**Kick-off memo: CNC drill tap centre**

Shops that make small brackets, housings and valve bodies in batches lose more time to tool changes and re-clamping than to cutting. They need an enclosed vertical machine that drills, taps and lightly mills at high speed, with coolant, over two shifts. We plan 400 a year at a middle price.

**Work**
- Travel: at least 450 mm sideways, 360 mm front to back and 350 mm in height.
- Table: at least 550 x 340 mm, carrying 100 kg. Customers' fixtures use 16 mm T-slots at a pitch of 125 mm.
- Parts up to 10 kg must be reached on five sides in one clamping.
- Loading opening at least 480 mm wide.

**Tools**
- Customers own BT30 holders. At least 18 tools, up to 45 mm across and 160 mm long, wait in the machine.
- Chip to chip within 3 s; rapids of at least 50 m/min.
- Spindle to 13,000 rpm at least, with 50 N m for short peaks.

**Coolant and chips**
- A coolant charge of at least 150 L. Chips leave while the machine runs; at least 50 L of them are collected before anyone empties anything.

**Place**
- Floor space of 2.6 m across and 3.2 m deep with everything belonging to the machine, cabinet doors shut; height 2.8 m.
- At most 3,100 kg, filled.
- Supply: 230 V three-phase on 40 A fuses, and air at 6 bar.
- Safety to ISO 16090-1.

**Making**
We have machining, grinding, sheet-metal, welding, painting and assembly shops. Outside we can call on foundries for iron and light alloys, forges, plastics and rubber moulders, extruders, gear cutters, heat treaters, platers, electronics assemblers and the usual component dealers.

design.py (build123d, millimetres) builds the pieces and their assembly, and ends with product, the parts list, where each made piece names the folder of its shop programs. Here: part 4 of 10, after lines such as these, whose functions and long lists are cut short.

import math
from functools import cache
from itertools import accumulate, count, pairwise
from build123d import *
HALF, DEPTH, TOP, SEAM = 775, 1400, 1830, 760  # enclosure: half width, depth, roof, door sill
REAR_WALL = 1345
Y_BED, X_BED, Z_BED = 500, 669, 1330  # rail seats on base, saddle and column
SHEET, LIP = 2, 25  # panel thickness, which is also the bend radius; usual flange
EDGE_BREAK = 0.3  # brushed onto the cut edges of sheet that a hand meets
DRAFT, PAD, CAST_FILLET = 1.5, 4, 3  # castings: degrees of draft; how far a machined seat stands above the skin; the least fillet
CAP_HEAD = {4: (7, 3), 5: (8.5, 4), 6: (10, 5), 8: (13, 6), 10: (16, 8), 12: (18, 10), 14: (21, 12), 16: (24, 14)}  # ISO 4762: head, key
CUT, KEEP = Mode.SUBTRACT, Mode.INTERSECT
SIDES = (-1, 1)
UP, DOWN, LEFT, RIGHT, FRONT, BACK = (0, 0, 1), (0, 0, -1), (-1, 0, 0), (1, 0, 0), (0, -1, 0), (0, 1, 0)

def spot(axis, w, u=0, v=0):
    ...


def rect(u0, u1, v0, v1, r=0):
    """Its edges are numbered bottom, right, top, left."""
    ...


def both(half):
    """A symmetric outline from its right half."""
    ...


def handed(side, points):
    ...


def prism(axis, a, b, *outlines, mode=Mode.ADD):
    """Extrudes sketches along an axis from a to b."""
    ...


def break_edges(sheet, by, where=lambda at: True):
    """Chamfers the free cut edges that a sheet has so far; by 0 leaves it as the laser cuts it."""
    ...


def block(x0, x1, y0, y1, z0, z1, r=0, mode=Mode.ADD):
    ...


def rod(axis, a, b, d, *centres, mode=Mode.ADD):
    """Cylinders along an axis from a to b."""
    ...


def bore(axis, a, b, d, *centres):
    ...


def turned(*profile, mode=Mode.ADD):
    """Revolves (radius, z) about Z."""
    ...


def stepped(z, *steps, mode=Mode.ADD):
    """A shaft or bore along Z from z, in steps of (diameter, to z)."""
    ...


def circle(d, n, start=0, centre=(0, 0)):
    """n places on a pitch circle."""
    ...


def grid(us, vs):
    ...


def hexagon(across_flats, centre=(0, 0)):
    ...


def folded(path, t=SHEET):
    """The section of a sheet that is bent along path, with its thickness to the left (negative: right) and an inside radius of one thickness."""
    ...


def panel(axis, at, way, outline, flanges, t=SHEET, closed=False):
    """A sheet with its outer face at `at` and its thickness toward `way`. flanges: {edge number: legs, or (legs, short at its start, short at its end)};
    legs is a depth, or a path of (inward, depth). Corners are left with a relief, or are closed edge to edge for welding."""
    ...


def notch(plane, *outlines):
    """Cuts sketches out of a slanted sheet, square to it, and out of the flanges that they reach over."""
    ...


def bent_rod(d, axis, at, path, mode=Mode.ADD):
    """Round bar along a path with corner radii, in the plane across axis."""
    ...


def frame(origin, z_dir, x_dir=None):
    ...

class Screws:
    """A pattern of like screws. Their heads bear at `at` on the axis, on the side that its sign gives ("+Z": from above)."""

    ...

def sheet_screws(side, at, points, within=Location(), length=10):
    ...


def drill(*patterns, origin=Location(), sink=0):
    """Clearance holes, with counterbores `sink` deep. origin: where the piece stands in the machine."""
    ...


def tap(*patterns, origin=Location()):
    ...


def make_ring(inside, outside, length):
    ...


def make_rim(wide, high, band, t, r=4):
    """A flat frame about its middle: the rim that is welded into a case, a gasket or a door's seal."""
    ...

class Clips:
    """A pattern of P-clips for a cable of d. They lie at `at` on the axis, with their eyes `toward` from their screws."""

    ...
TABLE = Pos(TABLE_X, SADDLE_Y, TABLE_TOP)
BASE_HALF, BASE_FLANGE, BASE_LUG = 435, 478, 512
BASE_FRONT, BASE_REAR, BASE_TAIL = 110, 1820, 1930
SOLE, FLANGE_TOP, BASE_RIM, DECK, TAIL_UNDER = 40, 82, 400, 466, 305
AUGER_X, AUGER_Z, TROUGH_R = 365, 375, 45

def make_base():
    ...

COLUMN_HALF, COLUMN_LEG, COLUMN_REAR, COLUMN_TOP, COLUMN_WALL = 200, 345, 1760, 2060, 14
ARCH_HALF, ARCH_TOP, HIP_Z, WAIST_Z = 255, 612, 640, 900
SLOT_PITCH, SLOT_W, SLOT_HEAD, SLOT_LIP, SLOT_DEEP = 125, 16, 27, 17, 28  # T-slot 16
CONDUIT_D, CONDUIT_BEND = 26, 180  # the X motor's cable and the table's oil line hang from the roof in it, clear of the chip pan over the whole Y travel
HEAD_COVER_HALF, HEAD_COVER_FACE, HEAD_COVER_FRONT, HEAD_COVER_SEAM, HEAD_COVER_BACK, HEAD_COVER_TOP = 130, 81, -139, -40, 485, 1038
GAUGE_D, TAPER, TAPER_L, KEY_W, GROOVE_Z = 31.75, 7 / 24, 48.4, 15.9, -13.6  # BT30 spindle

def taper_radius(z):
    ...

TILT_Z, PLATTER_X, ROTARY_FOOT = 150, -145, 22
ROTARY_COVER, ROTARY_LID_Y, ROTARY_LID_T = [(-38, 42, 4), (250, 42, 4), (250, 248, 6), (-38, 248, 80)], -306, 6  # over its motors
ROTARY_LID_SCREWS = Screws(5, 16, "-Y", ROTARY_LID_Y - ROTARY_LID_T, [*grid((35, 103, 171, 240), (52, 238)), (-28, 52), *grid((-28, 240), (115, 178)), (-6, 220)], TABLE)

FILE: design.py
def make_rotary_lid():
    with BuildPart() as lid:
        prism("Y", ROTARY_LID_Y - ROTARY_LID_T, ROTARY_LID_Y, ROTARY_COVER)
        chamfer(lid.edges().filter_by(Axis.Y, reverse=True), 1)
        drill(ROTARY_LID_SCREWS, origin=TABLE)
    return lid.part


def make_rotary_cradle():
    with BuildPart() as cradle:
        rod("X", -298, 58, 70, (0, TILT_Z))
        rod("X", -60, -8, 200, (0, TILT_Z))
        prism("X", -252, -60, rect(-85, 85, TILT_Z - 75, TILT_Z + 40, 15))
        bore("Z", TILT_Z - 20, TILT_Z + 40, 80.2, (PLATTER_X, 0))
    return cradle.part


def make_rotary_platter():
    with BuildPart() as platter:
        stepped(-18, (80, 41), (140, 66))
        bore("Z", 20, 66, 35)
        with PolarLocations(50, 4):
            block(-22, 22, -6, 6, 54, 66, mode=CUT)
    return platter.part


@cache
def make_t_nut():
    with BuildPart() as nut:  # T-nut 16
        prism("X", -12.5, 12.5, both([(12.5, -SLOT_LIP - 9), (12.5, -SLOT_LIP), (7.85, -SLOT_LIP), (7.85, 9 - SLOT_LIP)]))
        bore("Z", -SLOT_DEEP, 0, 14)
    return nut.part


# ---- Enclosure
EAVES, INSIDE = TOP - SHEET, HALF - SHEET
SHOULDER, KNEE_X, KNEE_Z = 632, 580, 499  # where the apron's sides turn in, and its lower corners
BOX_HALF, BOX_TOP, BOX_UNDER = 410, 604, 402  # the front box
JAMB_LEFT, JAMB_RIGHT, HEADER_Y, ROLLER_D = -159, 457, 58, 40
HEADER_Z = EAVES - ROLLER_D - 0.3
WINDOW_X, WINDOW_Z, WINDOW_W, WINDOW_H, PANE_T, PANE_SEAT = -468, 1473, 405, 435, 6, 8
DOOR_Y, DOOR_W, DOOR_TRAVEL, DOOR_UNDER, DOOR_TOP = 30, 644, 560, 764, 1812
DOOR_EDGE = JAMB_RIGHT - DOOR_TRAVEL
DOOR_PIN_D, DOOR_PIN_PILOT, DOOR_PINS = 10, 6, grid([DOOR_Y + 12], (790, 1290))  # they enter the jamb and hold the shut door's edge both ways
HANDLE_X, HANDLE_ZS, HANDLE_Y, HANDLE_D, HANDLE_BEND = DOOR_EDGE - 28, (812, 1115), -95, 28, 60
HANGERS = [Pos(DOOR_EDGE - x, DOOR_Y + SHEET, HEADER_Z - SHEET + ROLLER_D / 2) for x in (590, 80)]
ACCESS = (240, 1120, 885, 1590)  # the side access panels in y and z
ACCESS_OPENING, ACCESS_GASKET_T = rect(ACCESS[0] + 40, ACCESS[1] - 40, ACCESS[2] + 40, ACCESS[3] - 40, 20), 1
PAN_SEAT, PAN_TOP, HANGER_T, HOLSTER_T = BASE_HALF - 14, SHOULDER + 34, 3, 3
COLLAR_AT, DOME_AT, GLAND_AT, PLUG_AT = (245, 300), (74, 140), (532, 1290), (-504, 560)
WINDOWS = [Pos(WINDOW_X, y + SHEET, WINDOW_Z) for y in (0, DOOR_Y)]
RECEIVER_AT, HOSE_AT, HOOKS = (455, 1420), (586, 779), [(498, 797), (711, 1174)]
HOLSTER_AT, GUN_Y, STRIKER_X = (-232, 862), -28, 391  # the last with the door shut
HOOK_SCREWS = sheet_screws("+Y", SHEET, HOOKS)


def side_screws(at, points, length=10):
    """Like screws from outside, on the left (-1) and on the right (1)."""
    return {s: sheet_screws("+X" if s > 0 else "-X", s * at, points, length=length) for s in SIDES}


def border(u0, u1, v0, v1, across, up):
    """Evenly spaced places round a rectangle."""
    return [(u0 + (u1 - u0) * i / across, v0 + (v1 - v0) * j / up) for i in range(across + 1) for j in range(up + 1) if i in (0, across) or j in (0, up)]


PAN_SCREWS = sheet_screws("+Z", BASE_RIM + SHEET, grid((-PAN_SEAT, PAN_SEAT), (180, 540, 900, 1260)))
SIDE_SCREWS = side_screws(HALF, grid((260, 700, 1140), [SHOULDER + 20]))
STRIP_SCREWS = side_screws(HALF + SHEET, grid([REAR_WALL + 17], (700, 970, 1240, 1510, 1780)))
SIDE_BLANKS = side_screws(HALF, [(260, 1798)])
ACCESS_SCREWS = side_screws(HALF, border(ACCESS[0] + 20, ACCESS[1] - 20, ACCESS[2] + 20, ACCESS[3] - 20, 4, 6))

CORNER_SCREWS = sheet_screws("+Y", LIP + SHEET, grid((14 - HALF, HALF - 14), (700, 1000, 1380, 1760)))
SEAM_SCREWS = sheet_screws("+Z", SEAM + SHEET, grid((-700, -460, -220, 520, 700), [14]))
FRONT_BOX_SCREWS = sheet_screws("+Z", BOX_TOP + SHEET, grid((-360, -280, 280, 360), [14]))
SILL_SCREWS = sheet_screws("+Z", SEAM + SHEET, grid((-120, 420), [16]))
DOOR_GUIDE_SCREWS = sheet_screws("+Z", SEAM + SHEET, grid((-700, -450, -200), [68]))
WALL_COLUMN_SCREWS = side_screws(COLUMN_HALF + SHEET, grid([REAR_WALL + 17], (960, 1120, 1280)))
ROOF_SCREWS = sheet_screws("+Z", TOP, [*grid((14 - HALF, HALF - 14), (100, 575, 940, 1300)), *grid((-700, -220, 520, 700), [14]), *grid((-700, -450, 260, 700), [REAR_WALL + 16])])
HEADER_SCREWS = sheet_screws("+Z", TOP, grid((-700, -350, 0, 250, 700), [HEADER_Y + 40]), length=8)
WINDOW_HOLES = border(-WINDOW_W / 2 - 28, WINDOW_W / 2 + 28, -WINDOW_H / 2 - 28, WINDOW_H / 2 + 28, 2, 2)
WINDOW_SCREWS, DOOR_WINDOW_SCREWS = (sheet_screws("+Y", PANE_SEAT + SHEET, WINDOW_HOLES, place, 8) for place in WINDOWS)
HANDLE_SCREWS = Screws(8, 16, "+Y", DOOR_Y + SHEET, grid([HANDLE_X], HANDLE_ZS), button=True)
BLANKING_SCREWS = sheet_screws("-Y", 0, [*grid((-757, -704), (900, 948)), (-727, 1272)])
HOLSTER_SCREWS = sheet_screws("-Y", -HOLSTER_T, [(-257, 876), (-238, 804)])
COLLAR_SCREWS = sheet_screws("+Z", TOP + 3, circle(176, 4, 45, COLLAR_AT))
LAMP_BRACKET_SCREWS = sheet_screws("+Z", TOP, [(110, 275), (360, 275), (210, 475), (360, 475)])
LAMP = Pos(280, 375, 1752) * Rot(0, 20, 0)
LAMP_SCREWS = {s: sheet_screws("+Y" if s > 0 else "-Y", s * 125, grid((-50, 50), [12]), LAMP) for s in SIDES}
INTERLOCK_SCREWS = sheet_screws("+Z", TOP + 4, grid((360, 420), [110]))
RECEIVER_SCREWS = sheet_screws("+Y", REAR_WALL + SHEET, circle(40, 2, 0, RECEIVER_AT))
CABLE_PLATE_SCREWS = sheet_screws("-Y", REAR_WALL - SHEET, grid((330, 440), (1495, 1583)))
PENDANT_CLIPS, INTERLOCK_CLIPS = (Clips(d, "+Z", TOP, grid([x], range(first, DEPTH, pitch)), LEFT) for d, x, first, pitch in ((14, 722, 620, 300), (6, 471, 200, 500)))


@cache
def make_chip_pan(side):
    slope = Vector(side * (INSIDE - BASE_HALF - 1), 0, SHOULDER - BASE_RIM)
    with BuildPart() as pan:
        prism("Y", SHEET, REAR_WALL, handed(side, folded([(BASE_HALF - LIP, BASE_RIM), (BASE_HALF + 1, BASE_RIM), (INSIDE, SHOULDER), (INSIDE, PAN_TOP)])))
        chin = [(-2 * LIP, 0), ((KNEE_Z + 4 - BASE_RIM) / slope.normalized().Z, 0), (4, BASE_FRONT + 3), (-2 * LIP, BASE_FRONT + 3)]  # follows the apron's sloping underside
        corners = rect(slope.length - 30, slope.length + 2 * LIP, 0, LIP + SHEET + 1), rect(-2 * LIP, 6, Z_BED - CAST_FILLET - 1, REAR_WALL)
        notch(Plane((side * (BASE_HALF + 1), 0, BASE_RIM), slope, slope.cross(Vector(BACK))), chin, *corners)
        drill(PAN_SCREWS)
        tap(SIDE_SCREWS[side])
    return pan.part


def make_side_panel(side, edge=EDGE_BREAK):
    with BuildPart() as wall:
        panel("X", side * HALF, -side, rect(LIP, DEPTH, SHOULDER, EAVES), {1: 50, 2: LIP, 3: LIP})
        prism("X", side * HALF, side * INSIDE, ACCESS_OPENING, mode=CUT)
        drill(SIDE_SCREWS[side], STRIP_SCREWS[side], ACCESS_SCREWS[side], CORNER_SCREWS)
        tap(SIDE_BLANKS[side], ROOF_SCREWS, SERVICE_FRONT_SCREWS)
        break_edges(wall, edge)
    return wall.part


@cache
def make_access_panel():
    with BuildPart() as cover:
        prism("X", 0, SHEET, rect(*ACCESS, 10))
        tap(ACCESS_SCREWS[1], origin=Pos(INSIDE - ACCESS_GASKET_T - SHEET, 0, 0))
    return cover.part


@cache
def make_access_gasket():
    with BuildPart() as gasket:
        prism("X", 0, ACCESS_GASKET_T, rect(*ACCESS, 10))
        prism("X", 0, ACCESS_GASKET_T, ACCESS_OPENING, mode=CUT)
        drill(ACCESS_SCREWS[1], origin=Pos(INSIDE - ACCESS_GASKET_T, 0, 0))
    return gasket.part


@cache
def make_corner_strip(edge=EDGE_BREAK):
    """It covers the seam of side panel and rear wall."""
    with BuildPart() as strip:
        prism("X", -SHEET / 2, SHEET / 2, rect(REAR_WALL, DEPTH - 2 * SHEET, SHOULDER, EAVES, 2))
        drill(STRIP_SCREWS[1], origin=Pos(HALF + SHEET / 2, 0, 0))
        break_edges(strip, edge)
    return strip.part


def make_rear_wall(side, edge=EDGE_BREAK):
    """The left one is cut away for the carousel"""
    lower = [(COLUMN_HALF, WAIST_Z + 2), (COLUMN_LEG + 1, HIP_Z), (COLUMN_LEG + 1, DECK + 1), (BASE_HALF + 1, DECK + 1), (BASE_HALF + 1, BASE_RIM), (INSIDE, SHOULDER), (INSIDE, EAVES)]
    upper = [(COLUMN_HALF, EAVES)] if side > 0 else [(SHIELD_X - 2, EAVES), (SHIELD_X - 2, SHIELD_UNDER), (COLUMN_HALF, SHIELD_UNDER)]
    outline = handed(side, [(abs(x), z) for x, z in lower + upper])
    with BuildPart() as wall:
        panel("Y", REAR_WALL, 1, outline, {5: 30, 6: (30, LIP + 2, 5), 7: 70, len(outline) - 1: 30})
        drill(WALL_COLUMN_SCREWS[side], RECEIVER_SCREWS)
        tap(STRIP_SCREWS[side], ROOF_SCREWS, CABLE_PLATE_SCREWS)
        bore("Y", REAR_WALL, REAR_WALL + SHEET, 60, (385, 1539))
        break_edges(wall, edge)
    return wall.part


RETURN = [(0, LIP), (LIP, LIP)]  # a flange that turns back in


@cache
def make_apron(edge=EDGE_BREAK):
    slope = Vector(0, BASE_FRONT - 4, BASE_RIM - KNEE_Z + 2)
    chin = [(slope.Z, slope.Y)]
    with BuildPart() as apron:
        panel("Y", 0, 1, both([(BOX_HALF, BOX_TOP), (BOX_HALF, KNEE_Z), (KNEE_X, KNEE_Z), (HALF, SHOULDER), (HALF, SEAM)]), {1: (chin, 1, 8), 3: RETURN, 4: (80, 5, 5), 5: RETURN, 7: (chin, 8, 1), 9: LIP})
        block(JAMB_LEFT, HALF, LIP, 80, SEAM - SHEET, SEAM, mode=CUT)
        block(-HALF, LIP + 1 - HALF, LIP, 80, SEAM - SHEET, SEAM, mode=CUT)
        notch(Plane((0, 0, KNEE_Z), RIGHT, Vector(RIGHT).cross(slope)), *[handed(s, [(KNEE_X - 8, 4), (KNEE_X, 4), (KNEE_X, slope.length + 1), (BASE_HALF - 6, slope.length + 1)]) for s in SIDES])
        drill(FRONT_BOX_SCREWS)
        tap(CORNER_SCREWS, SEAM_SCREWS, SILL_SCREWS, DOOR_GUIDE_SCREWS)
        bore("Y", 0, SHEET, APRON_PLUG[0], PLUG_AT)
        break_edges(apron, edge)
    return apron.part


@cache
def make_front_box():
    deep = BASE_FRONT + 2
    with BuildPart() as box:
        panel("Y", -3, 1, rect(0.5 - BOX_HALF, BOX_HALF - 0.5, BOX_UNDER, BOX_TOP), {0: deep, 1: deep, 2: LIP + 3, 3: deep}, closed=True)
        tap(FRONT_BOX_SCREWS)
    return box.part


BEAD = 12  # of sealant, in every seam that coolant runs over


def on_pan(x, y):
    """The middle of a bead that lies on the right pan's slope."""
    return x, y, BASE_RIM + (x - BASE_HALF - 1) * (SHOULDER - BASE_RIM) / (INSIDE - BASE_HALF - 1) + 7.5


def beads(side, *paths):
    """Round beads along paths that are given for the right side."""
    for path in paths:
        points = [Vector(side * x, y, z) for x, y, z in path]
        add([Solid.make_cylinder(BEAD / 2, (b - a).length, Plane(a, z_dir=b - a)) for a, b in pairwise(points)])


def side_seal(side):
    """Along the pan's upstand, down its rear edge, and up between rear wall and castings."""
    y, off = REAR_WALL - 4.3, 3.5
    with BuildPart() as seal:
        prism("Y", LIP + 4, REAR_WALL, handed(side, [(INSIDE, PAN_TOP + BEAD), (INSIDE, PAN_TOP), (INSIDE - SHEET, PAN_TOP), (INSIDE - SHEET, PAN_TOP - 6), (INSIDE - 6, PAN_TOP - 6), (INSIDE - 6, PAN_TOP)]))
        bent_rod(BEAD, "Y", y, handed(side, [(INSIDE - 6.5, PAN_TOP), (*on_pan(INSIDE - 6.5, y)[::2], 8), (*on_pan(BASE_HALF + off, y)[::2], 7), (BASE_HALF + off, DECK + off, 7),
                                             (COLUMN_LEG + off, DECK + off, 7), (COLUMN_LEG + off, HIP_Z + 1, 40), (COLUMN_HALF + 4.5, WAIST_Z)]))
    return seal.part


def make_seam_seal():
    """From the two side runs round the pans' front corners and edges, round the apron's chins and the front box, and across the base."""
    corner, knee, sole = on_pan(INSIDE - 30, 6.3), on_pan(KNEE_X + 3, 6.3), (BASE_FRONT - 0.6, BASE_RIM + 1)
    with BuildPart() as seal:
        rod("X", -BASE_HALF - 6, BASE_HALF + 6, BEAD + 1, sole)
        for s in SIDES:
            beads(s, [corner, knee, on_pan(BASE_HALF - 1, BASE_FRONT + 2)], [(BOX_HALF + 3.8, 6.3, BOX_TOP - 4), (BOX_HALF + 3.8, 6.3, KNEE_Z + 3), (BOX_HALF + 3.8, BASE_FRONT + 2, BASE_RIM + 5)],
                  [(BOX_HALF - 6.8, 0, BOX_UNDER + 6.3), (BOX_HALF - 6.8, BASE_FRONT, BOX_UNDER + 6.3)])
            prism("Y", 4, LIP + 10, handed(s, rect(INSIDE - 42, INSIDE - 33, corner[2] - 9, corner[2] + 2)))
            prism("Y", LIP + 5, LIP + 12, handed(s, [(INSIDE - 41, corner[2] - 9), (INSIDE - 3, SHOULDER), (INSIDE - 3, PAN_TOP - 2), (INSIDE - 9, PAN_TOP - 2), (INSIDE - 9, SHOULDER + 6), (INSIDE - 41, corner[2])]))
        add([make_base(), make_apron(), make_front_box(), *map(make_chip_pan, SIDES)], mode=CUT)
        add([side_seal(s) for s in SIDES])
    return seal.part


def window(grow=0, r=28, at=(0, 0)):
    return rect(at[0] - WINDOW_W / 2 - grow, at[0] + WINDOW_W / 2 + grow, at[1] - WINDOW_H / 2 - grow, at[1] + WINDOW_H / 2 + grow, r)


def make_left_front_panel(edge=EDGE_BREAK):
    with BuildPart() as front:
        panel("Y", 0, 1, rect(-HALF, JAMB_LEFT, SEAM, EAVES), {0: LIP, 1: LIP, 2: LIP, 3: RETURN})
        prism("Y", 0, SHEET, window(at=(WINDOW_X, WINDOW_Z)), mode=CUT)
        drill(SEAM_SCREWS)
        tap(CORNER_SCREWS, ROOF_SCREWS, BLANKING_SCREWS, HOLSTER_SCREWS)
        break_edges(front, edge)
    return front.part


def make_right_front_panel():
    with BuildPart() as front:
        panel("Y", 0, 1, rect(JAMB_RIGHT, HALF, SEAM, EAVES), {0: LIP, 1: RETURN, 2: LIP, 3: HEADER_Y - 1})
        drill(SEAM_SCREWS, PENDANT_ARM_SCREWS, HOOK_SCREWS, SHELF_SCREWS)
        tap(CORNER_SCREWS, ROOF_SCREWS)
        bore("X", JAMB_RIGHT, JAMB_RIGHT + SHEET, DOOR_PIN_D + 2, *DOOR_PINS)
        bore("Y", 0, SHEET, 14, HOSE_AT)
        with Locations(PENDANT_GROMMETS[0]):
            bore("Z", -SHEET, 0, SMALL_GROMMET[0])
    return front.part


@cache
def make_window_seat():
    with BuildPart() as seat:
        prism("Y", 0, PANE_SEAT, window(40, 10))
        prism("Y", 0, PANE_SEAT, window(18, 23), mode=CUT)
        tap(WINDOW_SCREWS, origin=WINDOWS[0])
    return seat.part


@cache
def make_window_pane():
    with BuildPart() as pane:
        prism("Y", PANE_SEAT - PANE_T, PANE_SEAT, window(15, 20))
    return pane.part


@cache
def make_window_seal():
    with BuildPart() as seal:
        prism("Y", 0, PANE_SEAT, window(18, 23))
        prism("Y", 0, PANE_SEAT, window(1, 29), mode=CUT)
        add(make_window_pane(), mode=CUT)
    return seal.part


@cache
def make_window_frame():
    with BuildPart() as bezel:
        prism("Y", PANE_SEAT, PANE_SEAT + SHEET, window(40, 10))
        prism("Y", PANE_SEAT, PANE_SEAT + SHEET, window(), mode=CUT)
        drill(WINDOW_SCREWS, origin=WINDOWS[0])
    return bezel.part


def make_sill():
    with BuildPart() as sill:
        prism("X", JAMB_LEFT + 5, JAMB_RIGHT - 2, folded([(0, SEAM - 46), (0, SEAM), (LIP + 2, SEAM)]))
        drill(SILL_SCREWS)
    return sill.part


def make_header():
    """The door's rollers run in its channel."""
    with BuildPart() as header:
        prism("X", LIP + 3 - HALF, HALF - LIP - 3, folded([(HEADER_Y + 48, EAVES), (HEADER_Y, EAVES), (HEADER_Y, HEADER_Z - 4), (HEADER_Y + 32, HEADER_Z - 4), (HEADER_Y + 32, HEADER_Z + 7)]))
        tap(HEADER_SCREWS)
    return header.part


def make_door():
    with BuildPart() as door:
        panel("Y", DOOR_Y, 1, rect(DOOR_EDGE - DOOR_W, DOOR_EDGE, DOOR_UNDER, DOOR_TOP), {0: 20, 1: 20, 2: 20, 3: 20})
        prism("Y", DOOR_Y, DOOR_Y + SHEET, window(at=(WINDOW_X, WINDOW_Z)), mode=CUT)
        bore("X", DOOR_EDGE - SHEET, DOOR_EDGE, DOOR_PIN_PILOT + 0.1, *DOOR_PINS)
        drill(HANDLE_SCREWS)
    return door.part


def make_door_handle():
    with BuildPart() as handle:
        bent_rod(HANDLE_D, "X", HANDLE_X, [(DOOR_Y, HANDLE_ZS[0]), *[(HANDLE_Y, z, HANDLE_BEND) for z in HANDLE_ZS], (DOOR_Y, HANDLE_ZS[1])])
        tap(HANDLE_SCREWS)
    return handle.part


def make_door_hanger():
    """About the roller's axis, from the door's skin."""
    with BuildPart() as hanger:
        prism("X", -20, 20, folded([(0, -68), (0, -30), (63, -30), (63, 13)], -HANGER_T))
        bore("Y", 60, 70, 10)
    return hanger.part


def make_door_roller():
    with BuildPart() as roller:
        rod("Y", 28.2, 55.8, ROLLER_D)
        fillet(roller.edges().filter_by(GeomType.CIRCLE), 3)
        rod("Y", 55.8, 63, 13)
        rod("Y", 63, 71, 10)
    return roller.part


def make_door_striker():
    with BuildPart() as striker:
        block(-20, 20, 0, 15, 0, 12, r=2)
        bore("Z", 0, 12, 9, (0, 7.5))
    return striker.part


@cache
def make_door_pin():
    with BuildPart() as pin:
        turned((0, 0), (DOOR_PIN_D / 2, 0), (DOOR_PIN_D / 2, 8), (2, 16), (0, 16))
        rod("Z", -SHEET, 0, DOOR_PIN_PILOT)
    return pin.part


def make_door_guide():
    with BuildPart() as guide:
        prism("X", 35 - HALF, JAMB_LEFT - 2, folded([(DOOR_Y + 20.2, SEAM + 22), (DOOR_Y + 20.2, SEAM), (80, SEAM)]))
        drill(DOOR_GUIDE_SCREWS)
    return guide.part


def make_door_stop():
    with BuildPart() as stop:
        block(-INSIDE, DOOR_EDGE - DOOR_W, DOOR_Y + 2, DOOR_Y + 22, 1180, 1220)
    return stop.part


ROOF_ANGLE, ROOF_BEAM_Y, ROOF_BEAM_L, ROOF_RIB_XS = (30, 3), 590, 1490, (-425, 235)  # angles round the roof's opening
ROOF_RIB_L = REAR_WALL - ROOF_BEAM_Y - 5
PENDANT_GROMMETS = [frame((560, 0, 1726), FRONT), Pos(715, 420, TOP)]
CONDUIT_AT, CONDUIT_THREAD, CONDUIT_FITTING_L = (640, 1295), 25, 34
CONDUIT_TOP = frame((*CONDUIT_AT, EAVES), DOWN, RIGHT)


@cache
def make_roof_angle(length):
    leg, wall = ROOF_ANGLE
    with BuildPart() as angle:
        prism("Z", 0, length, [(0, 0), (leg, 0), (leg, wall), (wall, wall), (wall, leg), (0, leg)])
    return angle.part


def make_roof(edge=EDGE_BREAK):
    gap = HEAD_COVER_HALF + 5
    with BuildPart() as roof:
        prism("Z", EAVES, TOP, [(-HALF, 0, 4), (JAMB_LEFT, 0), (JAMB_LEFT, HEADER_Y), (JAMB_RIGHT, HEADER_Y), (JAMB_RIGHT, 0), (HALF, 0, 4), (HALF, DEPTH, 4), (COLUMN_HALF + 2, DEPTH), (COLUMN_HALF + 2, 1255), (gap, 1255),
                                (gap, 620, 10), (-gap, 620), (HOOD_RIGHT - SHEET, 620), (HOOD_RIGHT - SHEET, 600), (SHIELD_X + SHEET, 600), (SHIELD_X + SHEET, DEPTH), (-HALF, DEPTH, 4)])
        bore("Z", EAVES, TOP, 144, COLLAR_AT)
        bore("Z", EAVES, TOP, 60, DOME_AT, GLAND_AT)
        bore("Z", EAVES, TOP, CONDUIT_THREAD + 0.5, CONDUIT_AT)
        with Locations(PENDANT_GROMMETS[1]):
            bore("Z", -SHEET, 0, SMALL_GROMMET[0])
        drill(ROOF_SCREWS, HEADER_SCREWS, LAMP_BRACKET_SCREWS)
        tap(COLLAR_SCREWS, INTERLOCK_SCREWS, HOOD_SCREWS, PENDANT_CLIPS.screws, INTERLOCK_CLIPS.screws)
        break_edges(roof, edge)
    return roof.part


def make_mist_collar():
    with BuildPart() as collar:
        stepped(0, (196, 3), (150, 72))
        bore("Z", 0, 72, 144)
        drill(COLLAR_SCREWS, origin=Pos(*COLLAR_AT, TOP))
    return collar.part


GROMMET, SMALL_GROMMET = (60, 76, 6, 48), (40, 50, 4, 32)  # hole, head, its height, passage
APRON_PLUG, ROOF_PLUG = (28, 38, 5), (60, 80, 18)


@cache
def make_hole_plug(hole, head, high, passage=0):
    """A rubber plug or grommet that snaps into a panel; its head stands on z = 0."""
    with BuildPart() as plug:
        turned((passage / 2, -6), (hole / 2 - 1, -6), (hole / 2 + 0.6, -SHEET), (hole / 2, -SHEET), (hole / 2, 0), (head / 2, 0), (head / 2 - 2, high, 0.8 * high), (passage / 2, high))
    return plug.part


def make_conduit_fitting():
    with BuildPart() as fitting:
        stepped(-10, (CONDUIT_THREAD, 0), (CONDUIT_D + 7, CONDUIT_FITTING_L))
        prism("Z", 0, 7, hexagon(35))
        stepped(-10, (21, 12), (CONDUIT_D, CONDUIT_FITTING_L), mode=CUT)
    return fitting.part


def make_interlock():
    with BuildPart() as switch:
        prism("Y", -8, 28, rect(345, 437, TOP - 6, TOP + 95, 5))
        block(345, 437, 28, 125, TOP, TOP + 4)
        block(365, 425, 28, 75, TOP + 4, TOP + 70, r=4)
        rod("Y", -10, -8, 8, (385, TOP + 32), (408, TOP + 32))
        drill(INTERLOCK_SCREWS)
    return switch.part


def make_lamp_bracket():
    with BuildPart() as bracket:
        prism("X", 84, 383, folded([(250, 1705), (250, EAVES), (500, EAVES), (500, 1705)], -SHEET))
        prism("Y", 250, 500, [(84, 1757), (173, 1782), (383, 1707), (383, 1700), (84, 1700)], mode=CUT)
        prism("Z", 1700, EAVES, [(84, 295), (185, 470), (185, 500), (84, 500)], mode=CUT)
        bore("Z", EAVES - SHEET, EAVES, 12, *circle(176, 4, 45, COLLAR_AT)[:2])
        bore("Z", EAVES - SHEET, EAVES, 100, (COLLAR_AT[0], COLLAR_AT[1] + 20))
        drill(*LAMP_SCREWS.values())
        tap(LAMP_BRACKET_SCREWS)
    return bracket.part


def make_work_lamp():
    with BuildPart() as lamp:
        prism("Y", -123, 123, rect(-95, 85, -34, 24, 6))
        prism("Z", -34, -30, LAMP_WINDOW, mode=CUT)
        tap(*LAMP_SCREWS.values(), origin=LAMP)
    return lamp.part


LAMP_WINDOW, LAMP_GLASS = rect(-80, 70, -108, 108, 10), rect(-78, 68, -106, 106, 8)


def make_lamp_glass():
    with BuildPart() as glass:
        prism("Z", -34, -30, LAMP_GLASS)
    return glass.part


def make_lamp_switch():
    with BuildPart() as switch:
        prism("Z", -27, -13, [(-62, -123), (-62, -126), (-50, -127), (-38, -131, 1), (-38, -123)])
    return switch.part


def make_probe_receiver():
    with BuildPart() as receiver:
        turned((0, 0), (40, 0), (40, 28), (42, 28), (42, 38, 2), (0, 38))
        bore("Z", 34, 38, 5, *circle(74, 6))  # the bezel's screws
        bore("Z", 0, 11, 5, *circle(40, 2))
        with Locations(Rot(0, 0, -45)):
            prism("X", 38, 46, hexagon(17, (0, 20)))
            rod("X", 46, 60, 14, (0, 20))
    return receiver.part


def make_receiver_window():
    with BuildPart() as window:
        turned((0, 38), (32, 38), (28, 54, 14), (0, 54))
    return window.part


def make_cable_plate():
    with BuildPart() as plate:
        prism("Y", REAR_WALL - SHEET, REAR_WALL, rect(316, 454, 1480, 1598, 5))
        bore("Y", REAR_WALL - SHEET, REAR_WALL, 12, (385, 1525))
        drill(CABLE_PLATE_SCREWS)
    return plate.part


def make_holster_plate():
    with BuildPart() as plate:
        prism("Y", -HOLSTER_T, 0, rect(-267, -210, 792, 887, 5))
        drill(HOLSTER_SCREWS)
    return plate.part


def make_holster_tube():
    return make_ring(28, 35, 45)


# ---- Shelf, tool vise and air gun on the right front panel
SHELF_LEFT, SHELF_Z, SHELF_OUT, SHELF_T, VISE_AT, VISE_H = 551, 897, 196, 4, (580, -100), 110
SHELF_BACKING_T = 6
VISE_STEP, VISE_EYE = 5, 46.6  # the holder's flange sinks into the shelf, whose two tongues take its drive slots
SHELF_SCREWS = sheet_screws("-Y", -SHELF_T, grid((630, 715), [SHELF_Z - 45]), length=16)
VISE_SCREWS = sheet_screws("+Z", SHELF_Z, grid([570], (-25, -55)))


def make_shelf():
    with BuildPart() as shelf:
        panel("Z", SHELF_Z, -1, [(SHELF_LEFT, -SHELF_OUT, 10), (HALF, -SHELF_OUT, 10), (HALF, 0), (SHELF_LEFT, 0)], {2: (62, 38, 0)}, SHELF_T)
        bore("Z", SHELF_Z - SHELF_T, SHELF_Z, 33, *grid((650, 700, 750), [-160]))
        with BuildSketch(Plane((*VISE_AT, SHELF_Z))):  # BT30 holder
            Circle(VISE_EYE / 2)
            with Locations(*grid([0], (-VISE_EYE / 2, VISE_EYE / 2))):
                Rectangle(KEY_W - 0.3, 13, mode=CUT)
        extrude(amount=-SHELF_T, mode=CUT)
        drill(SHELF_SCREWS, VISE_SCREWS)
    return shelf.part


def make_shelf_backing():
    with BuildPart() as plate:  # it takes the shelf's screws and leads their pull to the panel's flanges
        prism("Y", SHEET, SHEET + SHELF_BACKING_T, rect(JAMB_RIGHT + 10, HALF - LIP - 5, 815, 945, 6))
        tap(SHELF_SCREWS)
    return plate.part


def make_tool_vise():
    """It steadies a BT30 holder by its taper while the collet nut is tightened."""
    with BuildPart() as vise:
        prism("Z", -VISE_H, 0, [(-25, 0), (8, 0), (8, 92, 4), (-25, 92, 4)])
        rod("Z", -VISE_H, 0, 50)
        fillet(vise.edges().filter_by(Axis.Z).sort_by_distance((8, 25, 0))[0], 11)
        block(-30, 30, -30, 32, -VISE_STEP, 0, mode=CUT)
        turned((0, -VISE_STEP), (GAUGE_D / 2, -VISE_STEP), (taper_radius(TAPER_L), -VISE_STEP - TAPER_L), (0, -VISE_STEP - TAPER_L), mode=CUT)
        bore("Z", -VISE_H, 0, 18)
        tap(VISE_SCREWS, origin=Pos(*VISE_AT, SHELF_Z - SHELF_T))
    return vise.part


GUN_HOOK, KEY_HOOK = (45, 30), (25, 12)  # length, collar


def make_hook(length, collar):
    with BuildPart() as hook:
        stepped(0, (collar, 5), (8, length - 4), (12, length))
        chamfer(hook.edges().group_by(Axis.Z)[-1], 1)
        bore("Z", 0, 11, 5)
    return hook.part


def make_air_gun():
    """About the eye that it hangs by."""
    with BuildPart() as gun:
        prism("Y", -3, 3, [(-14, 14, 8), (48, 14, 8), (48, -10), (14, -16, 6), (-14, -16, 8)])
        bore("Y", -3, 3, 13, (0, -2.5))
        prism("Y", -11, 11, [(36, 12, 4), (56, 0, 4), (8, -82), (8, -112, 6), (-18, -140, 6), (-42, -126, 6), (-40, -84, 6), (-18, -72)])
        prism("Y", -6, 6, [(0, -100), (24, -62), (66, -30), (62, -24), (18, -56), (0, -80)])  # trigger
        bent_rod(6, "Y", 0, [(-24, -130), (-34, -250, 20), (-28, -282)])
    return gun.part


# ---- Changer cover above the roof
SHIELD_X, HOOD_RIGHT, HOOD_FRONT, HOOD_BROW, HOOD_CROWN, HOOD_TOP = -400, -240, 428, 2183, 586, 2400
NOTCH = (1015, 1645, 2255)  # front, rear, floor
SHIELD_REAR, SHIELD_UNDER, WING_X = 2240, 1320, -144
HOOD_SCREWS = sheet_screws("+Z", TOP + SHEET, [*grid([SHIELD_X - 14], (480, 900, 1320)), (-320, HOOD_FRONT - 14), (-215, HOOD_FRONT - 2), (-170, HOOD_FRONT - 2)])
COLUMN_COVER_SCREWS = sheet_screws("+X", COLUMN_HALF + SHEET, grid((1390, 1555), (1860, 2030)))
SHIELD_SCREWS = sheet_screws("-X", SHIELD_X, grid((1880, 2050), (1380, 1780)))
TRAY_SCREWS, TRAY_SHIELD_SCREWS = (sheet_screws("-X", x, grid((1450, 1700), [SHIELD_UNDER + 14])) for x in (-COLUMN_HALF - SHEET, SHIELD_X))


def make_column_cover():
    with BuildPart() as cover:
        prism("X", COLUMN_HALF, COLUMN_HALF + SHEET, [(1200, TOP + 1, 4), (1700, TOP + 1, 4), (1640, 1965, 300), (1490, 2190, 120), (1200, 2190, 10)])
        drill(COLUMN_COVER_SCREWS)
    return cover.part


def make_changer_shield(edge=EDGE_BREAK):
    foot = TOP + SHEET
    outline = [(HOOD_FRONT, foot), (DEPTH + 4, foot), (DEPTH + 4, SHIELD_UNDER), (2080, SHIELD_UNDER), (SHIELD_REAR, 1700), (SHIELD_REAR, 2280), (SHIELD_REAR - 80, HOOD_TOP), (NOTCH[1], HOOD_TOP),
               (NOTCH[1], NOTCH[2], 30), (NOTCH[0], NOTCH[2], 30), (NOTCH[0], HOOD_TOP), (HOOD_CROWN, HOOD_TOP, 4), (HOOD_FRONT, HOOD_BROW, 4)]
    with BuildPart() as shield:
        panel("X", SHIELD_X, 1, outline, {0: -LIP, 4: 12, 5: 12, 6: 12})
        drill(HOOD_SCREWS, SHIELD_SCREWS, TRAY_SHIELD_SCREWS)
        break_edges(shield, edge)
    return shield.part


def make_carousel_tray():
    with BuildPart() as tray:  # it keeps hands from the carousel and leads its drips back inside
        panel("Z", SHIELD_UNDER, 1, rect(SHIELD_X + SHEET, -COLUMN_HALF, REAR_WALL, CABINET_FRONT - 1), {1: LIP, 2: LIP, 3: LIP})
        drill(TRAY_SCREWS)
        tap(TRAY_SHIELD_SCREWS)
    return tray.part


def make_changer_hood():
    with BuildPart() as hood:
        prism("X", SHIELD_X + SHEET, HOOD_RIGHT - SHEET, folded([(HOOD_FRONT - LIP, TOP + SHEET), (HOOD_FRONT, TOP + SHEET), (HOOD_FRONT, HOOD_BROW), (HOOD_CROWN, HOOD_TOP), (NOTCH[0], HOOD_TOP)], -SHEET))
        drill(HOOD_SCREWS)
    return hood.part


def make_changer_cheek():
    with BuildPart() as cheek:
        prism("X", HOOD_RIGHT - SHEET, HOOD_RIGHT, [(HOOD_FRONT, TOP), (820, TOP), (820, HOOD_BROW, 30), (NOTCH[0], NOTCH[2]), (NOTCH[0], HOOD_TOP), (HOOD_CROWN, HOOD_TOP, 4), (HOOD_FRONT, HOOD_BROW, 4)])
    return cheek.part


def make_changer_wing():
    """It closes the gap between the hood and the head."""
    with BuildPart() as wing:
        panel("Y", HOOD_FRONT + 12, 1, rect(HOOD_RIGHT, WING_X, TOP + SHEET, HOOD_BROW + 8), {0: -LIP, 1: 200, 2: 200})
        drill(HOOD_SCREWS)
    return wing.part


# ---- Pendant, about its pivot at the level of its underside
PENDANT_X, PENDANT_Y, PENDANT_Z, PENDANT_TURN = 497, -170, 1256, -8
PENDANT = Pos(PENDANT_X, PENDANT_Y, PENDANT_Z) * Rot(0, 0, PENDANT_TURN)
PENDANT_LEFT, PENDANT_W, PENDANT_H, PENDANT_FRONT, PENDANT_BACK = -63, 464, 522, -64, 21
FASCIA = PENDANT * frame((PENDANT_LEFT, PENDANT_FRONT, 0), FRONT, RIGHT)  # from the lower left corner of the face, z toward the operator
SCREEN, KEYPAD = (126, 436, 262, 494), (132, 438, 24, 230)
GREEN_BUTTONS, RED_BUTTONS, STOP_AT, JOG_AT = grid([38], (46, 377)), grid([92], (46, 377)), (65, 276), (65, 159)
BEACON_AT, PENDANT_GLAND, WASHER_T, LABEL_T = (372, -22), (50, 470), 12, 1
PENDANT_ENTRY = PENDANT * frame(spot("Y", PENDANT_BACK, *PENDANT_GLAND), BACK)
BEACON_SEAT = PENDANT * Pos(*BEACON_AT, PENDANT_H)
PUSH_BUTTON, JOG_ENCODER, BEACON = [(29, 8), (23, 12)], [(76, 6), (6, 20)], [(48, 5), (43, 14), (46, 19), (43, 27), (48, 38)]  # steps of diameter and height
STOP_BUTTON = FASCIA * Pos(*STOP_AT, LABEL_T)
BEZEL_SCREWS = Screws(4, 8, "+Z", 0, border(9, PENDANT_W - 9, 9, PENDANT_H - 9, 3, 3), FASCIA, button=True)
CONTROL_SCREWS = Screws(4, 8, "+Z", 0, grid((230, 335), [246]), FASCIA, button=True)
PENDANT_SWING, PENDANT_STOP_R = [-60, -PENDANT_TURN], 24  # a screw's head runs in an arc of the upper arm
PENDANT_STOP = Screws(5, 16, "+Z", PENDANT_H, [(-PENDANT_STOP_R, 0)], PENDANT)
PENDANT_ARM_SCREWS = Screws(8, 20, "+Y", SHEET, grid((PENDANT_X - 14, PENDANT_X + 14), (1178, 1225, 1805)))  # the upper pair is tapped through its arm, above the fillet


def make_pendant_case():
    deep = PENDANT_BACK - PENDANT_FRONT - SHEET
    with BuildPart() as case:
        panel("Y", PENDANT_BACK, -1, rect(PENDANT_LEFT, PENDANT_LEFT + PENDANT_W, 0, PENDANT_H), {0: deep, 1: deep, 2: deep, 3: deep}, closed=True)
        bore("Z", 0, PENDANT_H, 25.1)
        bore("Z", PENDANT_H - SHEET, PENDANT_H, 22.3, BEACON_AT)
        bore("Y", PENDANT_BACK - SHEET, PENDANT_BACK, 22.3, PENDANT_GLAND)
        tap(PENDANT_STOP, origin=PENDANT)
    return case.part


def make_pendant_rim():
    with BuildPart() as rim:
        with Locations((PENDANT_W / 2, PENDANT_H / 2, -2 * SHEET)):
            add(make_rim(PENDANT_W - 2 * SHEET, PENDANT_H - 2 * SHEET, 14, SHEET))
        tap(BEZEL_SCREWS, origin=FASCIA)
    return rim.part


def make_cable_gland():
    with BuildPart() as gland:
        turned((7, -9), (11, -9), (11, 10), (13, 10), (13, 20), (10, 26), (7, 26))
        prism("Z", 0, 5, hexagon(27))
        bore("Z", 0, 5, 14)
    return gland.part


def make_pendant_post():
    with BuildPart() as post:
        rod("Z", 0, PENDANT_H, 25)
        stepped(0, (12.1, SHEET), (10, 24), mode=CUT)
        stepped(PENDANT_H - 32, (10, PENDANT_H - 10), (12.1, PENDANT_H), mode=CUT)
    return post.part


def make_pendant_bezel(edge=EDGE_BREAK):
    with BuildPart() as bezel:
        block(0, PENDANT_W, 0, PENDANT_H, -SHEET, 0, r=5)
        prism("Z", -SHEET, 0, rect(*SCREEN, 2), rect(*KEYPAD, 2), mode=CUT)
        bore("Z", -SHEET, 0, 22.3, *GREEN_BUTTONS, *RED_BUTTONS, STOP_AT, JOG_AT)  # 22 hole
        drill(BEZEL_SCREWS, CONTROL_SCREWS, origin=FASCIA)
        break_edges(bezel, edge)
    return bezel.part


def make_screen():
    with BuildPart() as screen:
        block(SCREEN[0] + 5, SCREEN[1] - 5, SCREEN[2] + 5, SCREEN[3] - 5, -SHEET, -1)
    return screen.part


def make_beacon_lens():
    with BuildPart() as lens:
        turned((0, BEACON[-1][1]), (25, BEACON[-1][1]), (27, 44), (27, 78, 5), (0, 80))
    return lens.part


def make_screen_seal():
    with BuildPart() as surround:
        block(SCREEN[0] + 0.5, SCREEN[1] - 0.5, SCREEN[2] + 0.5, SCREEN[3] - 0.5, -SHEET, -0.5, r=3)
        block(SCREEN[0] + 3.5, SCREEN[1] - 3.5, SCREEN[2] + 3.5, SCREEN[3] - 3.5, -SHEET, 0, mode=CUT)
    return surround.part


KEY_GROUPS = [  # the first key's middle from the keypad's lower left corner, the pitch across, columns and rows
    (61, 193, 23, 2, 1), (15, 168, 23, 4, 1), (13, 98, 18.5, 5, 3), (15, 12, 23, 4, 4),  # power-up, function, jog and override keys
    (113, 172, 23, 4, 2), (124, 108, 22, 3, 3), (111, 12, 19.5, 7, 5), (206, 103, 22, 5, 6), (252, 12, 21, 3, 5)]  # display, cursor, letter, mode and number keys
KEY_ROW, KEY_HALF = 18, (7, 6)


def make_keypad():
    keys = [(26.5, 193, 19), *[(u + i * pitch, v + j * KEY_ROW, KEY_HALF[0]) for u, v, pitch, columns, rows in KEY_GROUPS for i, j in grid(range(columns), range(rows))]]  # the first is reset
    with BuildPart() as keypad:
        block(SCREEN[0] - 6, SCREEN[1] + 8, KEYPAD[2] - 5, SCREEN[3] + 6, -40, -SHEET)
        block(KEYPAD[0] + 0.5, KEYPAD[1] - 0.5, KEYPAD[2] + 0.5, KEYPAD[3] - 0.5, -SHEET, 0, r=2)
        with Locations((KEYPAD[0], KEYPAD[2])):
            prism("Z", 0, 2.5, *[rect(u - half, u + half, v - KEY_HALF[1], v + KEY_HALF[1]) for u, v, half in keys])
        tap(CONTROL_SCREWS, origin=FASCIA)
    return keypad.part


@cache
def make_panel_device(*front, deep=44):
    """A 22 device: its steps of (diameter, height) before the panel, and its threaded body behind."""
    with BuildPart() as device:
        stepped(-deep, (20, -14), (22, 0), *front)
    return device.part


STOP_D, STOP_NECK, STOP_COLLAR, STOP_COLLAR_H, STOP_STEM = 22, 13, 29.5, 11, 18  # 22 device
STOP_HEAD, STOP_HEAD_H, STOP_RISE, STOP_TRAVEL = 40, 19, 39, 5
STOP_DEEP, STOP_BLOCK_W, STOP_BLOCK_L = 47, 10, 38


def make_stop_body():
    with BuildPart() as body:
        turned((0, -STOP_NECK), (STOP_D / 2, -STOP_NECK), (STOP_D / 2, 0), (STOP_COLLAR / 2, 0), (STOP_COLLAR / 2, STOP_COLLAR_H, 1.2), (0, STOP_COLLAR_H))
        bore("Z", -STOP_TRAVEL, STOP_COLLAR_H, STOP_STEM + 0.3)
    return body.part


def make_stop_head():
    under, arrows = STOP_RISE - STOP_HEAD_H, 7.5
    with BuildPart() as head:
        turned((0, 0), (STOP_STEM / 2, 0), (STOP_STEM / 2, under), (STOP_HEAD / 2, under, 1.5), (STOP_HEAD / 2, STOP_RISE, STOP_HEAD_H / 2), (0, STOP_RISE))
        with BuildSketch(Plane.XY.offset(STOP_RISE)):  # they show the way to turn
            for angle in (0, 120, 240):
                SlotArc(CenterArc((0, 0), arrows, angle, 60), 1.4)
            with PolarLocations(arrows, 3):
                RegularPolygon(2.8, 3, rotation=30)
        extrude(amount=-0.7, mode=CUT)
    return head.part


def make_stop_contacts():
    with BuildPart() as contacts:
        block(-STOP_COLLAR / 2, STOP_COLLAR / 2, -STOP_COLLAR / 2, STOP_COLLAR / 2, -STOP_NECK - 6, -STOP_NECK, r=2)
        prism("Z", -STOP_DEEP, -STOP_NECK - 6, *[rect(s * 0.15, s * STOP_BLOCK_W, -STOP_BLOCK_L / 2, STOP_BLOCK_L / 2) for s in SIDES])
        with Locations((0, 0, 8 - STOP_DEEP)), GridLocations(STOP_BLOCK_W, STOP_BLOCK_L, 2, 2):
            Box(4.5, 12, 4.5, mode=CUT)  # the wires go in at the blocks' ends
        bore("Z", -STOP_DEEP, 1.5 - STOP_DEEP, 6.5, *grid((-STOP_BLOCK_W / 2, STOP_BLOCK_W / 2), (-14, 14)))  # terminal screws
    return contacts.part


@cache
def make_fixing_ring():
    """Behind a sheet whose face is z = 0."""
    with BuildPart() as ring:
        rod("Z", -SHEET - 6, -SHEET, 29)
        bore("Z", -SHEET - 6, -SHEET, 22)
        bore("Z", -SHEET - 6, -SHEET, 3, *circle(29, 12))
    return ring.part


def make_jog_dial():
    with BuildPart() as dial:
        turned((3.05, 6.5), (31, 6.5), (31, 13), (26, 16), (25, 30, 3), (0, 30), (0, 21), (3.05, 21))
        rod("Z", 30, 44, 9, (16, 0))
    return dial.part


def make_friction_washer():
    return make_ring(12.1, 56, WASHER_T)


def make_lower_arm():
    top = PENDANT_Z - WASHER_T
    with BuildPart() as arm:
        prism("X", PENDANT_X - 30, PENDANT_X + 30, [(0, top), (PENDANT_Y - 26, top), (PENDANT_Y - 26, top - 44, 8), (0, top - 85)])
        block(PENDANT_X - 30, PENDANT_X + 30, PENDANT_Y - 26, 20, top - 90, top, r=12, mode=KEEP)
        bore("Z", top - 90, top, 12.1, (PENDANT_X, PENDANT_Y))
        bore("Z", top - 90, top - 16, 19, (PENDANT_X, PENDANT_Y))
        tap(PENDANT_ARM_SCREWS)
    return arm.part


def make_upper_arm():
    under = PENDANT_Z + PENDANT_H + 1
    with BuildPart() as arm:
        prism("X", PENDANT_X - 34, PENDANT_X + 34, [(0, under), (0, TOP + 30), (-22, TOP + 30, 4), (-22, under + 9, 10), (PENDANT_Y - 20, under + 9), (PENDANT_Y - 20, under)])
        bore("Z", under, under + 9, 12.1, (PENDANT_X, PENDANT_Y))
        with BuildSketch(Plane.XY.offset(under)):
            SlotArc(CenterArc((PENDANT_X, PENDANT_Y), PENDANT_STOP_R, 180 + PENDANT_TURN + PENDANT_SWING[0], PENDANT_SWING[1] - PENDANT_SWING[0]), CAP_HEAD[5][0] + 0.1)
        extrude(amount=9, mode=CUT)
        tap(PENDANT_ARM_SCREWS)
    return arm.part


# ---- Electrical cabinet across the rear
CABINET_LEFT, CABINET_RIGHT, CABINET_FRONT, CABINET_REAR, CABINET_UNDER = SHIELD_X + SHEET, 615, 1840, 2135, 620  # its depth leaves 60 for the plugs of the deepest drive
GEAR_PLATE_Y, DOOR_GAP, DOOR_T, BRACKET_T, BRACKET_ZS = CABINET_FRONT + 22, 2, 18, 5, (860, 1400)
CABINET_FACE = CABINET_REAR + DOOR_GAP + DOOR_T
CABINET_BRACKET_SCREWS = Screws(10, 20, "+Y", COLUMN_REAR + BRACKET_T, grid((-150, 150), [z - 30 for z in BRACKET_ZS]))
CABINET_SCREWS = Screws(8, 20, "+Y", CABINET_FRONT + SHEET, grid((-160, 0, 160), [z + 30 for z in BRACKET_ZS]))
GEAR_PLATE_SCREWS = sheet_screws("+Y", CABINET_FRONT + 2 * SHEET, grid((-343, 558), (720, 1220, 1720)))

RESISTOR_SCREWS = sheet_screws("+Z", TOP + SHEET, grid((250, 590), [1945]))
INLET_Y, INLET_Z, OUTLET_Z, GLAND_THREAD = 1988, 820, 712, 32
OUTLET_SCREWS = sheet_screws("+X", CABINET_RIGHT + 5, grid([INLET_Y], (OUTLET_Z - 41, OUTLET_Z + 41)))
MAINS_GLAND, MAINS_OUTLET = (frame((CABINET_RIGHT + 3, INLET_Y, z), RIGHT, BACK) for z in (INLET_Z, OUTLET_Z))
INLET_SCREWS = sheet_screws("+X", CABINET_RIGHT + 3, grid([INLET_Y], (650, 878)))
AUGER_CLIPS = Clips(8, "-Z", CABINET_UNDER, grid((12 - AUGER_X, 12 + AUGER_X), [(CABINET_FRONT + CABINET_REAR) / 2]), LEFT)
FAN_AT, OUTLET_AT, FAN_D, FAN_HOLES = (-150, 800), (310, 1660), 115, grid((-95, 95), (-95, 95))
FAN_SCREWS = sheet_screws("+Y", CABINET_FACE + 8, [(x + u, z + v) for x, z in (FAN_AT, OUTLET_AT) for u, v in FAN_HOLES], length=16)
CABINET_HINGES = [frame((CABINET_RIGHT + 6, CABINET_REAR + DOOR_GAP / 2, z), UP, BACK) for z in (1000, 1650)]
# Switchgear on the plate: x, z, width, height, depth
SPINDLE_DRIVE, MAIN_BREAKER, CONTROLLER = (-210, 1540, 180, 330, 228), (470, 1640, 76, 130, 90), (150, 1125, 260, 240, 70)
AXIS_DRIVES = [(x, 1560, 110, 260, 200) for x in (-30, 100, 230)]
SMALL_DRIVES = [(x, 1125, 70, 168, 180) for x in (-285, -200, -115, -30)]
SWITCHGEAR = [SPINDLE_DRIVE, MAIN_BREAKER, *AXIS_DRIVES, *SMALL_DRIVES, CONTROLLER]
# And on its top-hat rails 35, EN 60715
DIN_W, DIN_H, DIN_FOOT, DIN_LS, DIN_ZS = 35, 7.5, 27, (200, 410), (1380, 935, 760)
DIN_RAILS = {DIN_LS[0]: grid([438], DIN_ZS[:2]), DIN_LS[1]: [(-85, DIN_ZS[1]), (35, DIN_ZS[2])]}
DIN_HOLES = {DIN_LS[0]: (-75, 75), DIN_LS[1]: (-180, 0, 180)}
SAFETY_RELAY, POWER_SUPPLY = (375, DIN_ZS[0], 45, 100, 115), (470, DIN_ZS[0], 70, 125, 125)
CONTACTORS = [(x, DIN_ZS[1], 45, 85, 95) for x in (-265, -215, -165, -115)]
PROTECTORS = [(x, DIN_ZS[1], 45, 90, 80) for x in (-55, -5, 45, 95)]
FUSE_ROW, FUSE_W = (438, DIN_ZS[1], 126, 82, 64), 18  # a fuse for each servo drive
TERMINAL_ROWS, TERMINAL_W = [(x, DIN_ZS[2], 180, 50, 50) for x in (-70, 140)], 6
DUCT_W, DUCT_H, DUCT_L, UPRIGHT_DUCT_L, DUCT_PITCH, DUCT_X, DUCT_ZS = 40, 60, 600, 900, 20, 312, (1290, 850)
DUCT_BEAD = [(DUCT_W / 2, DUCT_H - 4), (DUCT_W / 2 + 0.6, DUCT_H - 4), (DUCT_W / 2 + 0.6, DUCT_H)]  # the lid snaps over it
DUCTS, UPRIGHT_DUCT = [frame((-10, GEAR_PLATE_Y, z), BACK, RIGHT) for z in DUCT_ZS], frame((DUCT_X, GEAR_PLATE_Y, 1280), BACK, UP)
SWITCHGEAR_SCREWS = sheet_screws("+Y", GEAR_PLATE_Y + 3, [(x, z + s * (h / 2 + 9)) for x, z, w, h, d in SWITCHGEAR for s in SIDES])
DIN_SCREWS = sheet_screws("+Y", GEAR_PLATE_Y + 1, [(x + u, z) for length, rails in DIN_RAILS.items() for x, z in rails for u in DIN_HOLES[length]])
DUCT_HOLES = {length: (40 - length / 2, 0, length / 2 - 40) for length in (DUCT_L, UPRIGHT_DUCT_L)}
DUCT_SCREWS = sheet_screws("+Y", GEAR_PLATE_Y + 2, [tuple((duct * Pos(u, 0)).position)[::2] for duct, u in grid(DUCTS, DUCT_HOLES[DUCT_L]) + grid([UPRIGHT_DUCT], DUCT_HOLES[UPRIGHT_DUCT_L])])
# The I/O board on six spacers: sensors at its upper edge; supply, valves and contactors at its lower; the controller's plug at one end
IO_W, IO_H, IO_T, IO_HOLE_D, IO_SPACER = 170, 110, 1.6, 4.3, 15
IO_CHANNELS, IO_SUPPLY, IO_LINK, IO_TERMINALS, IO_HOLES = [12 * k for k in range(-4, 5) if k], -74, 74, IO_H / 2 - 6, grid((-61, 0, 61), (-48, 48))
IO_BOARD = (440, 1150, IO_W, IO_H, 30)
IO_PLACE = frame(spot("Y", GEAR_PLATE_Y + IO_SPACER, *IO_BOARD[:2]), BACK, LEFT)
IO_SCREWS = Screws(4, 8, "+Z", IO_T, IO_HOLES, IO_PLACE, button=True)
CABINET_MIDDLE, CABINET_W, CABINET_H = ((CABINET_LEFT + CABINET_RIGHT) / 2, (CABINET_UNDER + TOP) / 2), CABINET_RIGHT - CABINET_LEFT, TOP - CABINET_UNDER
CABINET_MOUTH = frame(spot("Y", CABINET_REAR, *CABINET_MIDDLE), BACK, RIGHT)
BREAKER_HANDLE, BREAKER_SHAFT = frame(spot("Y", CABINET_FACE, *MAIN_BREAKER[:2]), BACK, UP), (8, 200)
EARTH_STUDS = [frame((570, CABINET_FRONT + SHEET, 655), BACK), frame((540, CABINET_FACE - SHEET, 720), FRONT)]


@cache
def make_cabinet_bracket():
    with BuildPart() as bracket:
        prism("X", -190, 190, folded([(COLUMN_REAR, -55), (COLUMN_REAR, 0), (CABINET_FRONT - BRACKET_T, 0), (CABINET_FRONT - BRACKET_T, 55)], -BRACKET_T))
        drill(CABINET_BRACKET_SCREWS, origin=Pos(0, 0, BRACKET_ZS[0]))
        tap(CABINET_SCREWS, origin=Pos(0, 0, BRACKET_ZS[0]))
    return bracket.part


def make_cabinet(edge=EDGE_BREAK):
    deep = CABINET_REAR - CABINET_FRONT
    weld_roots = grid((CABINET_LEFT + SHEET, CABINET_RIGHT - SHEET), (CABINET_UNDER + SHEET, TOP - SHEET))
    with BuildPart() as cabinet:
        panel("Y", CABINET_FRONT, 1, rect(CABINET_LEFT, CABINET_RIGHT, CABINET_UNDER, TOP), {0: deep, 1: deep, 2: deep, 3: deep}, closed=True)
        prism("Y", CABINET_FRONT, CABINET_FRONT + SHEET, *map(entry_outline, ENTRY_ZS), mode=CUT)
        bore("X", CABINET_RIGHT - SHEET, CABINET_RIGHT, 30, (INLET_Y, INLET_Z))
        bore("Z", EAVES, TOP, 16, (420, 1945))
        drill(CABINET_SCREWS)
        bore("X", CABINET_RIGHT - SHEET, CABINET_RIGHT, GLAND_THREAD + 1, (INLET_Y, INLET_Z), (INLET_Y, OUTLET_Z))
        tap(GEAR_PLATE_SCREWS, RESISTOR_SCREWS, INLET_SCREWS, OUTLET_SCREWS, SHIELD_SCREWS, SERVICE_REAR_SCREWS, VALVE_COVER_SCREWS, DUMP_VALVE_SCREWS, AUGER_CLIPS.screws)
        break_edges(cabinet, edge, lambda at: all(math.dist((at.X, at.Z), root) > 1 for root in weld_roots))
    return cabinet.part


CABINET_LATCHES = grid([CABINET_LEFT + 58], (900, 1550))
ENTRY_X, ENTRY_ZS, ENTRY_PITCH = 280, (1784, 662), 24
ENTRY_CABLES = [  # what passes the upper and the lower entry plate, with its diameter
    {"carousel": 10, "spindle": 20, "cam": 10, "z": 14, "head sensors": 6, "changer sensors": 6, "pocket valve": 4, "interlock": 6, "lamp": 6, "receiver": 8, "tilt": 16, "platter": 16, "pendant": 14, "x": 14},
    {"bin": 5, "y": 14, "left auger": 8, "coil 0": 4, "right auger": 8, "coil 1": 4, "pump": 8, "coil 2": 4, "level": 5, "dump valve": 5}]
ENTRY_WAYS = {name: (ENTRY_X + ENTRY_PITCH * (k // 2 - 3), z + ENTRY_PITCH * (k % 2 - 0.5)) for z, names in zip(ENTRY_ZS, ENTRY_CABLES) for k, name in enumerate(names)}


def entry_outline(z, grow=0):
    half_w, half_h = 3.5 * ENTRY_PITCH + 4 + grow, ENTRY_PITCH + 2 + grow
    return rect(ENTRY_X - half_w, ENTRY_X + half_w, z - half_h, z + half_h, 6 + grow)
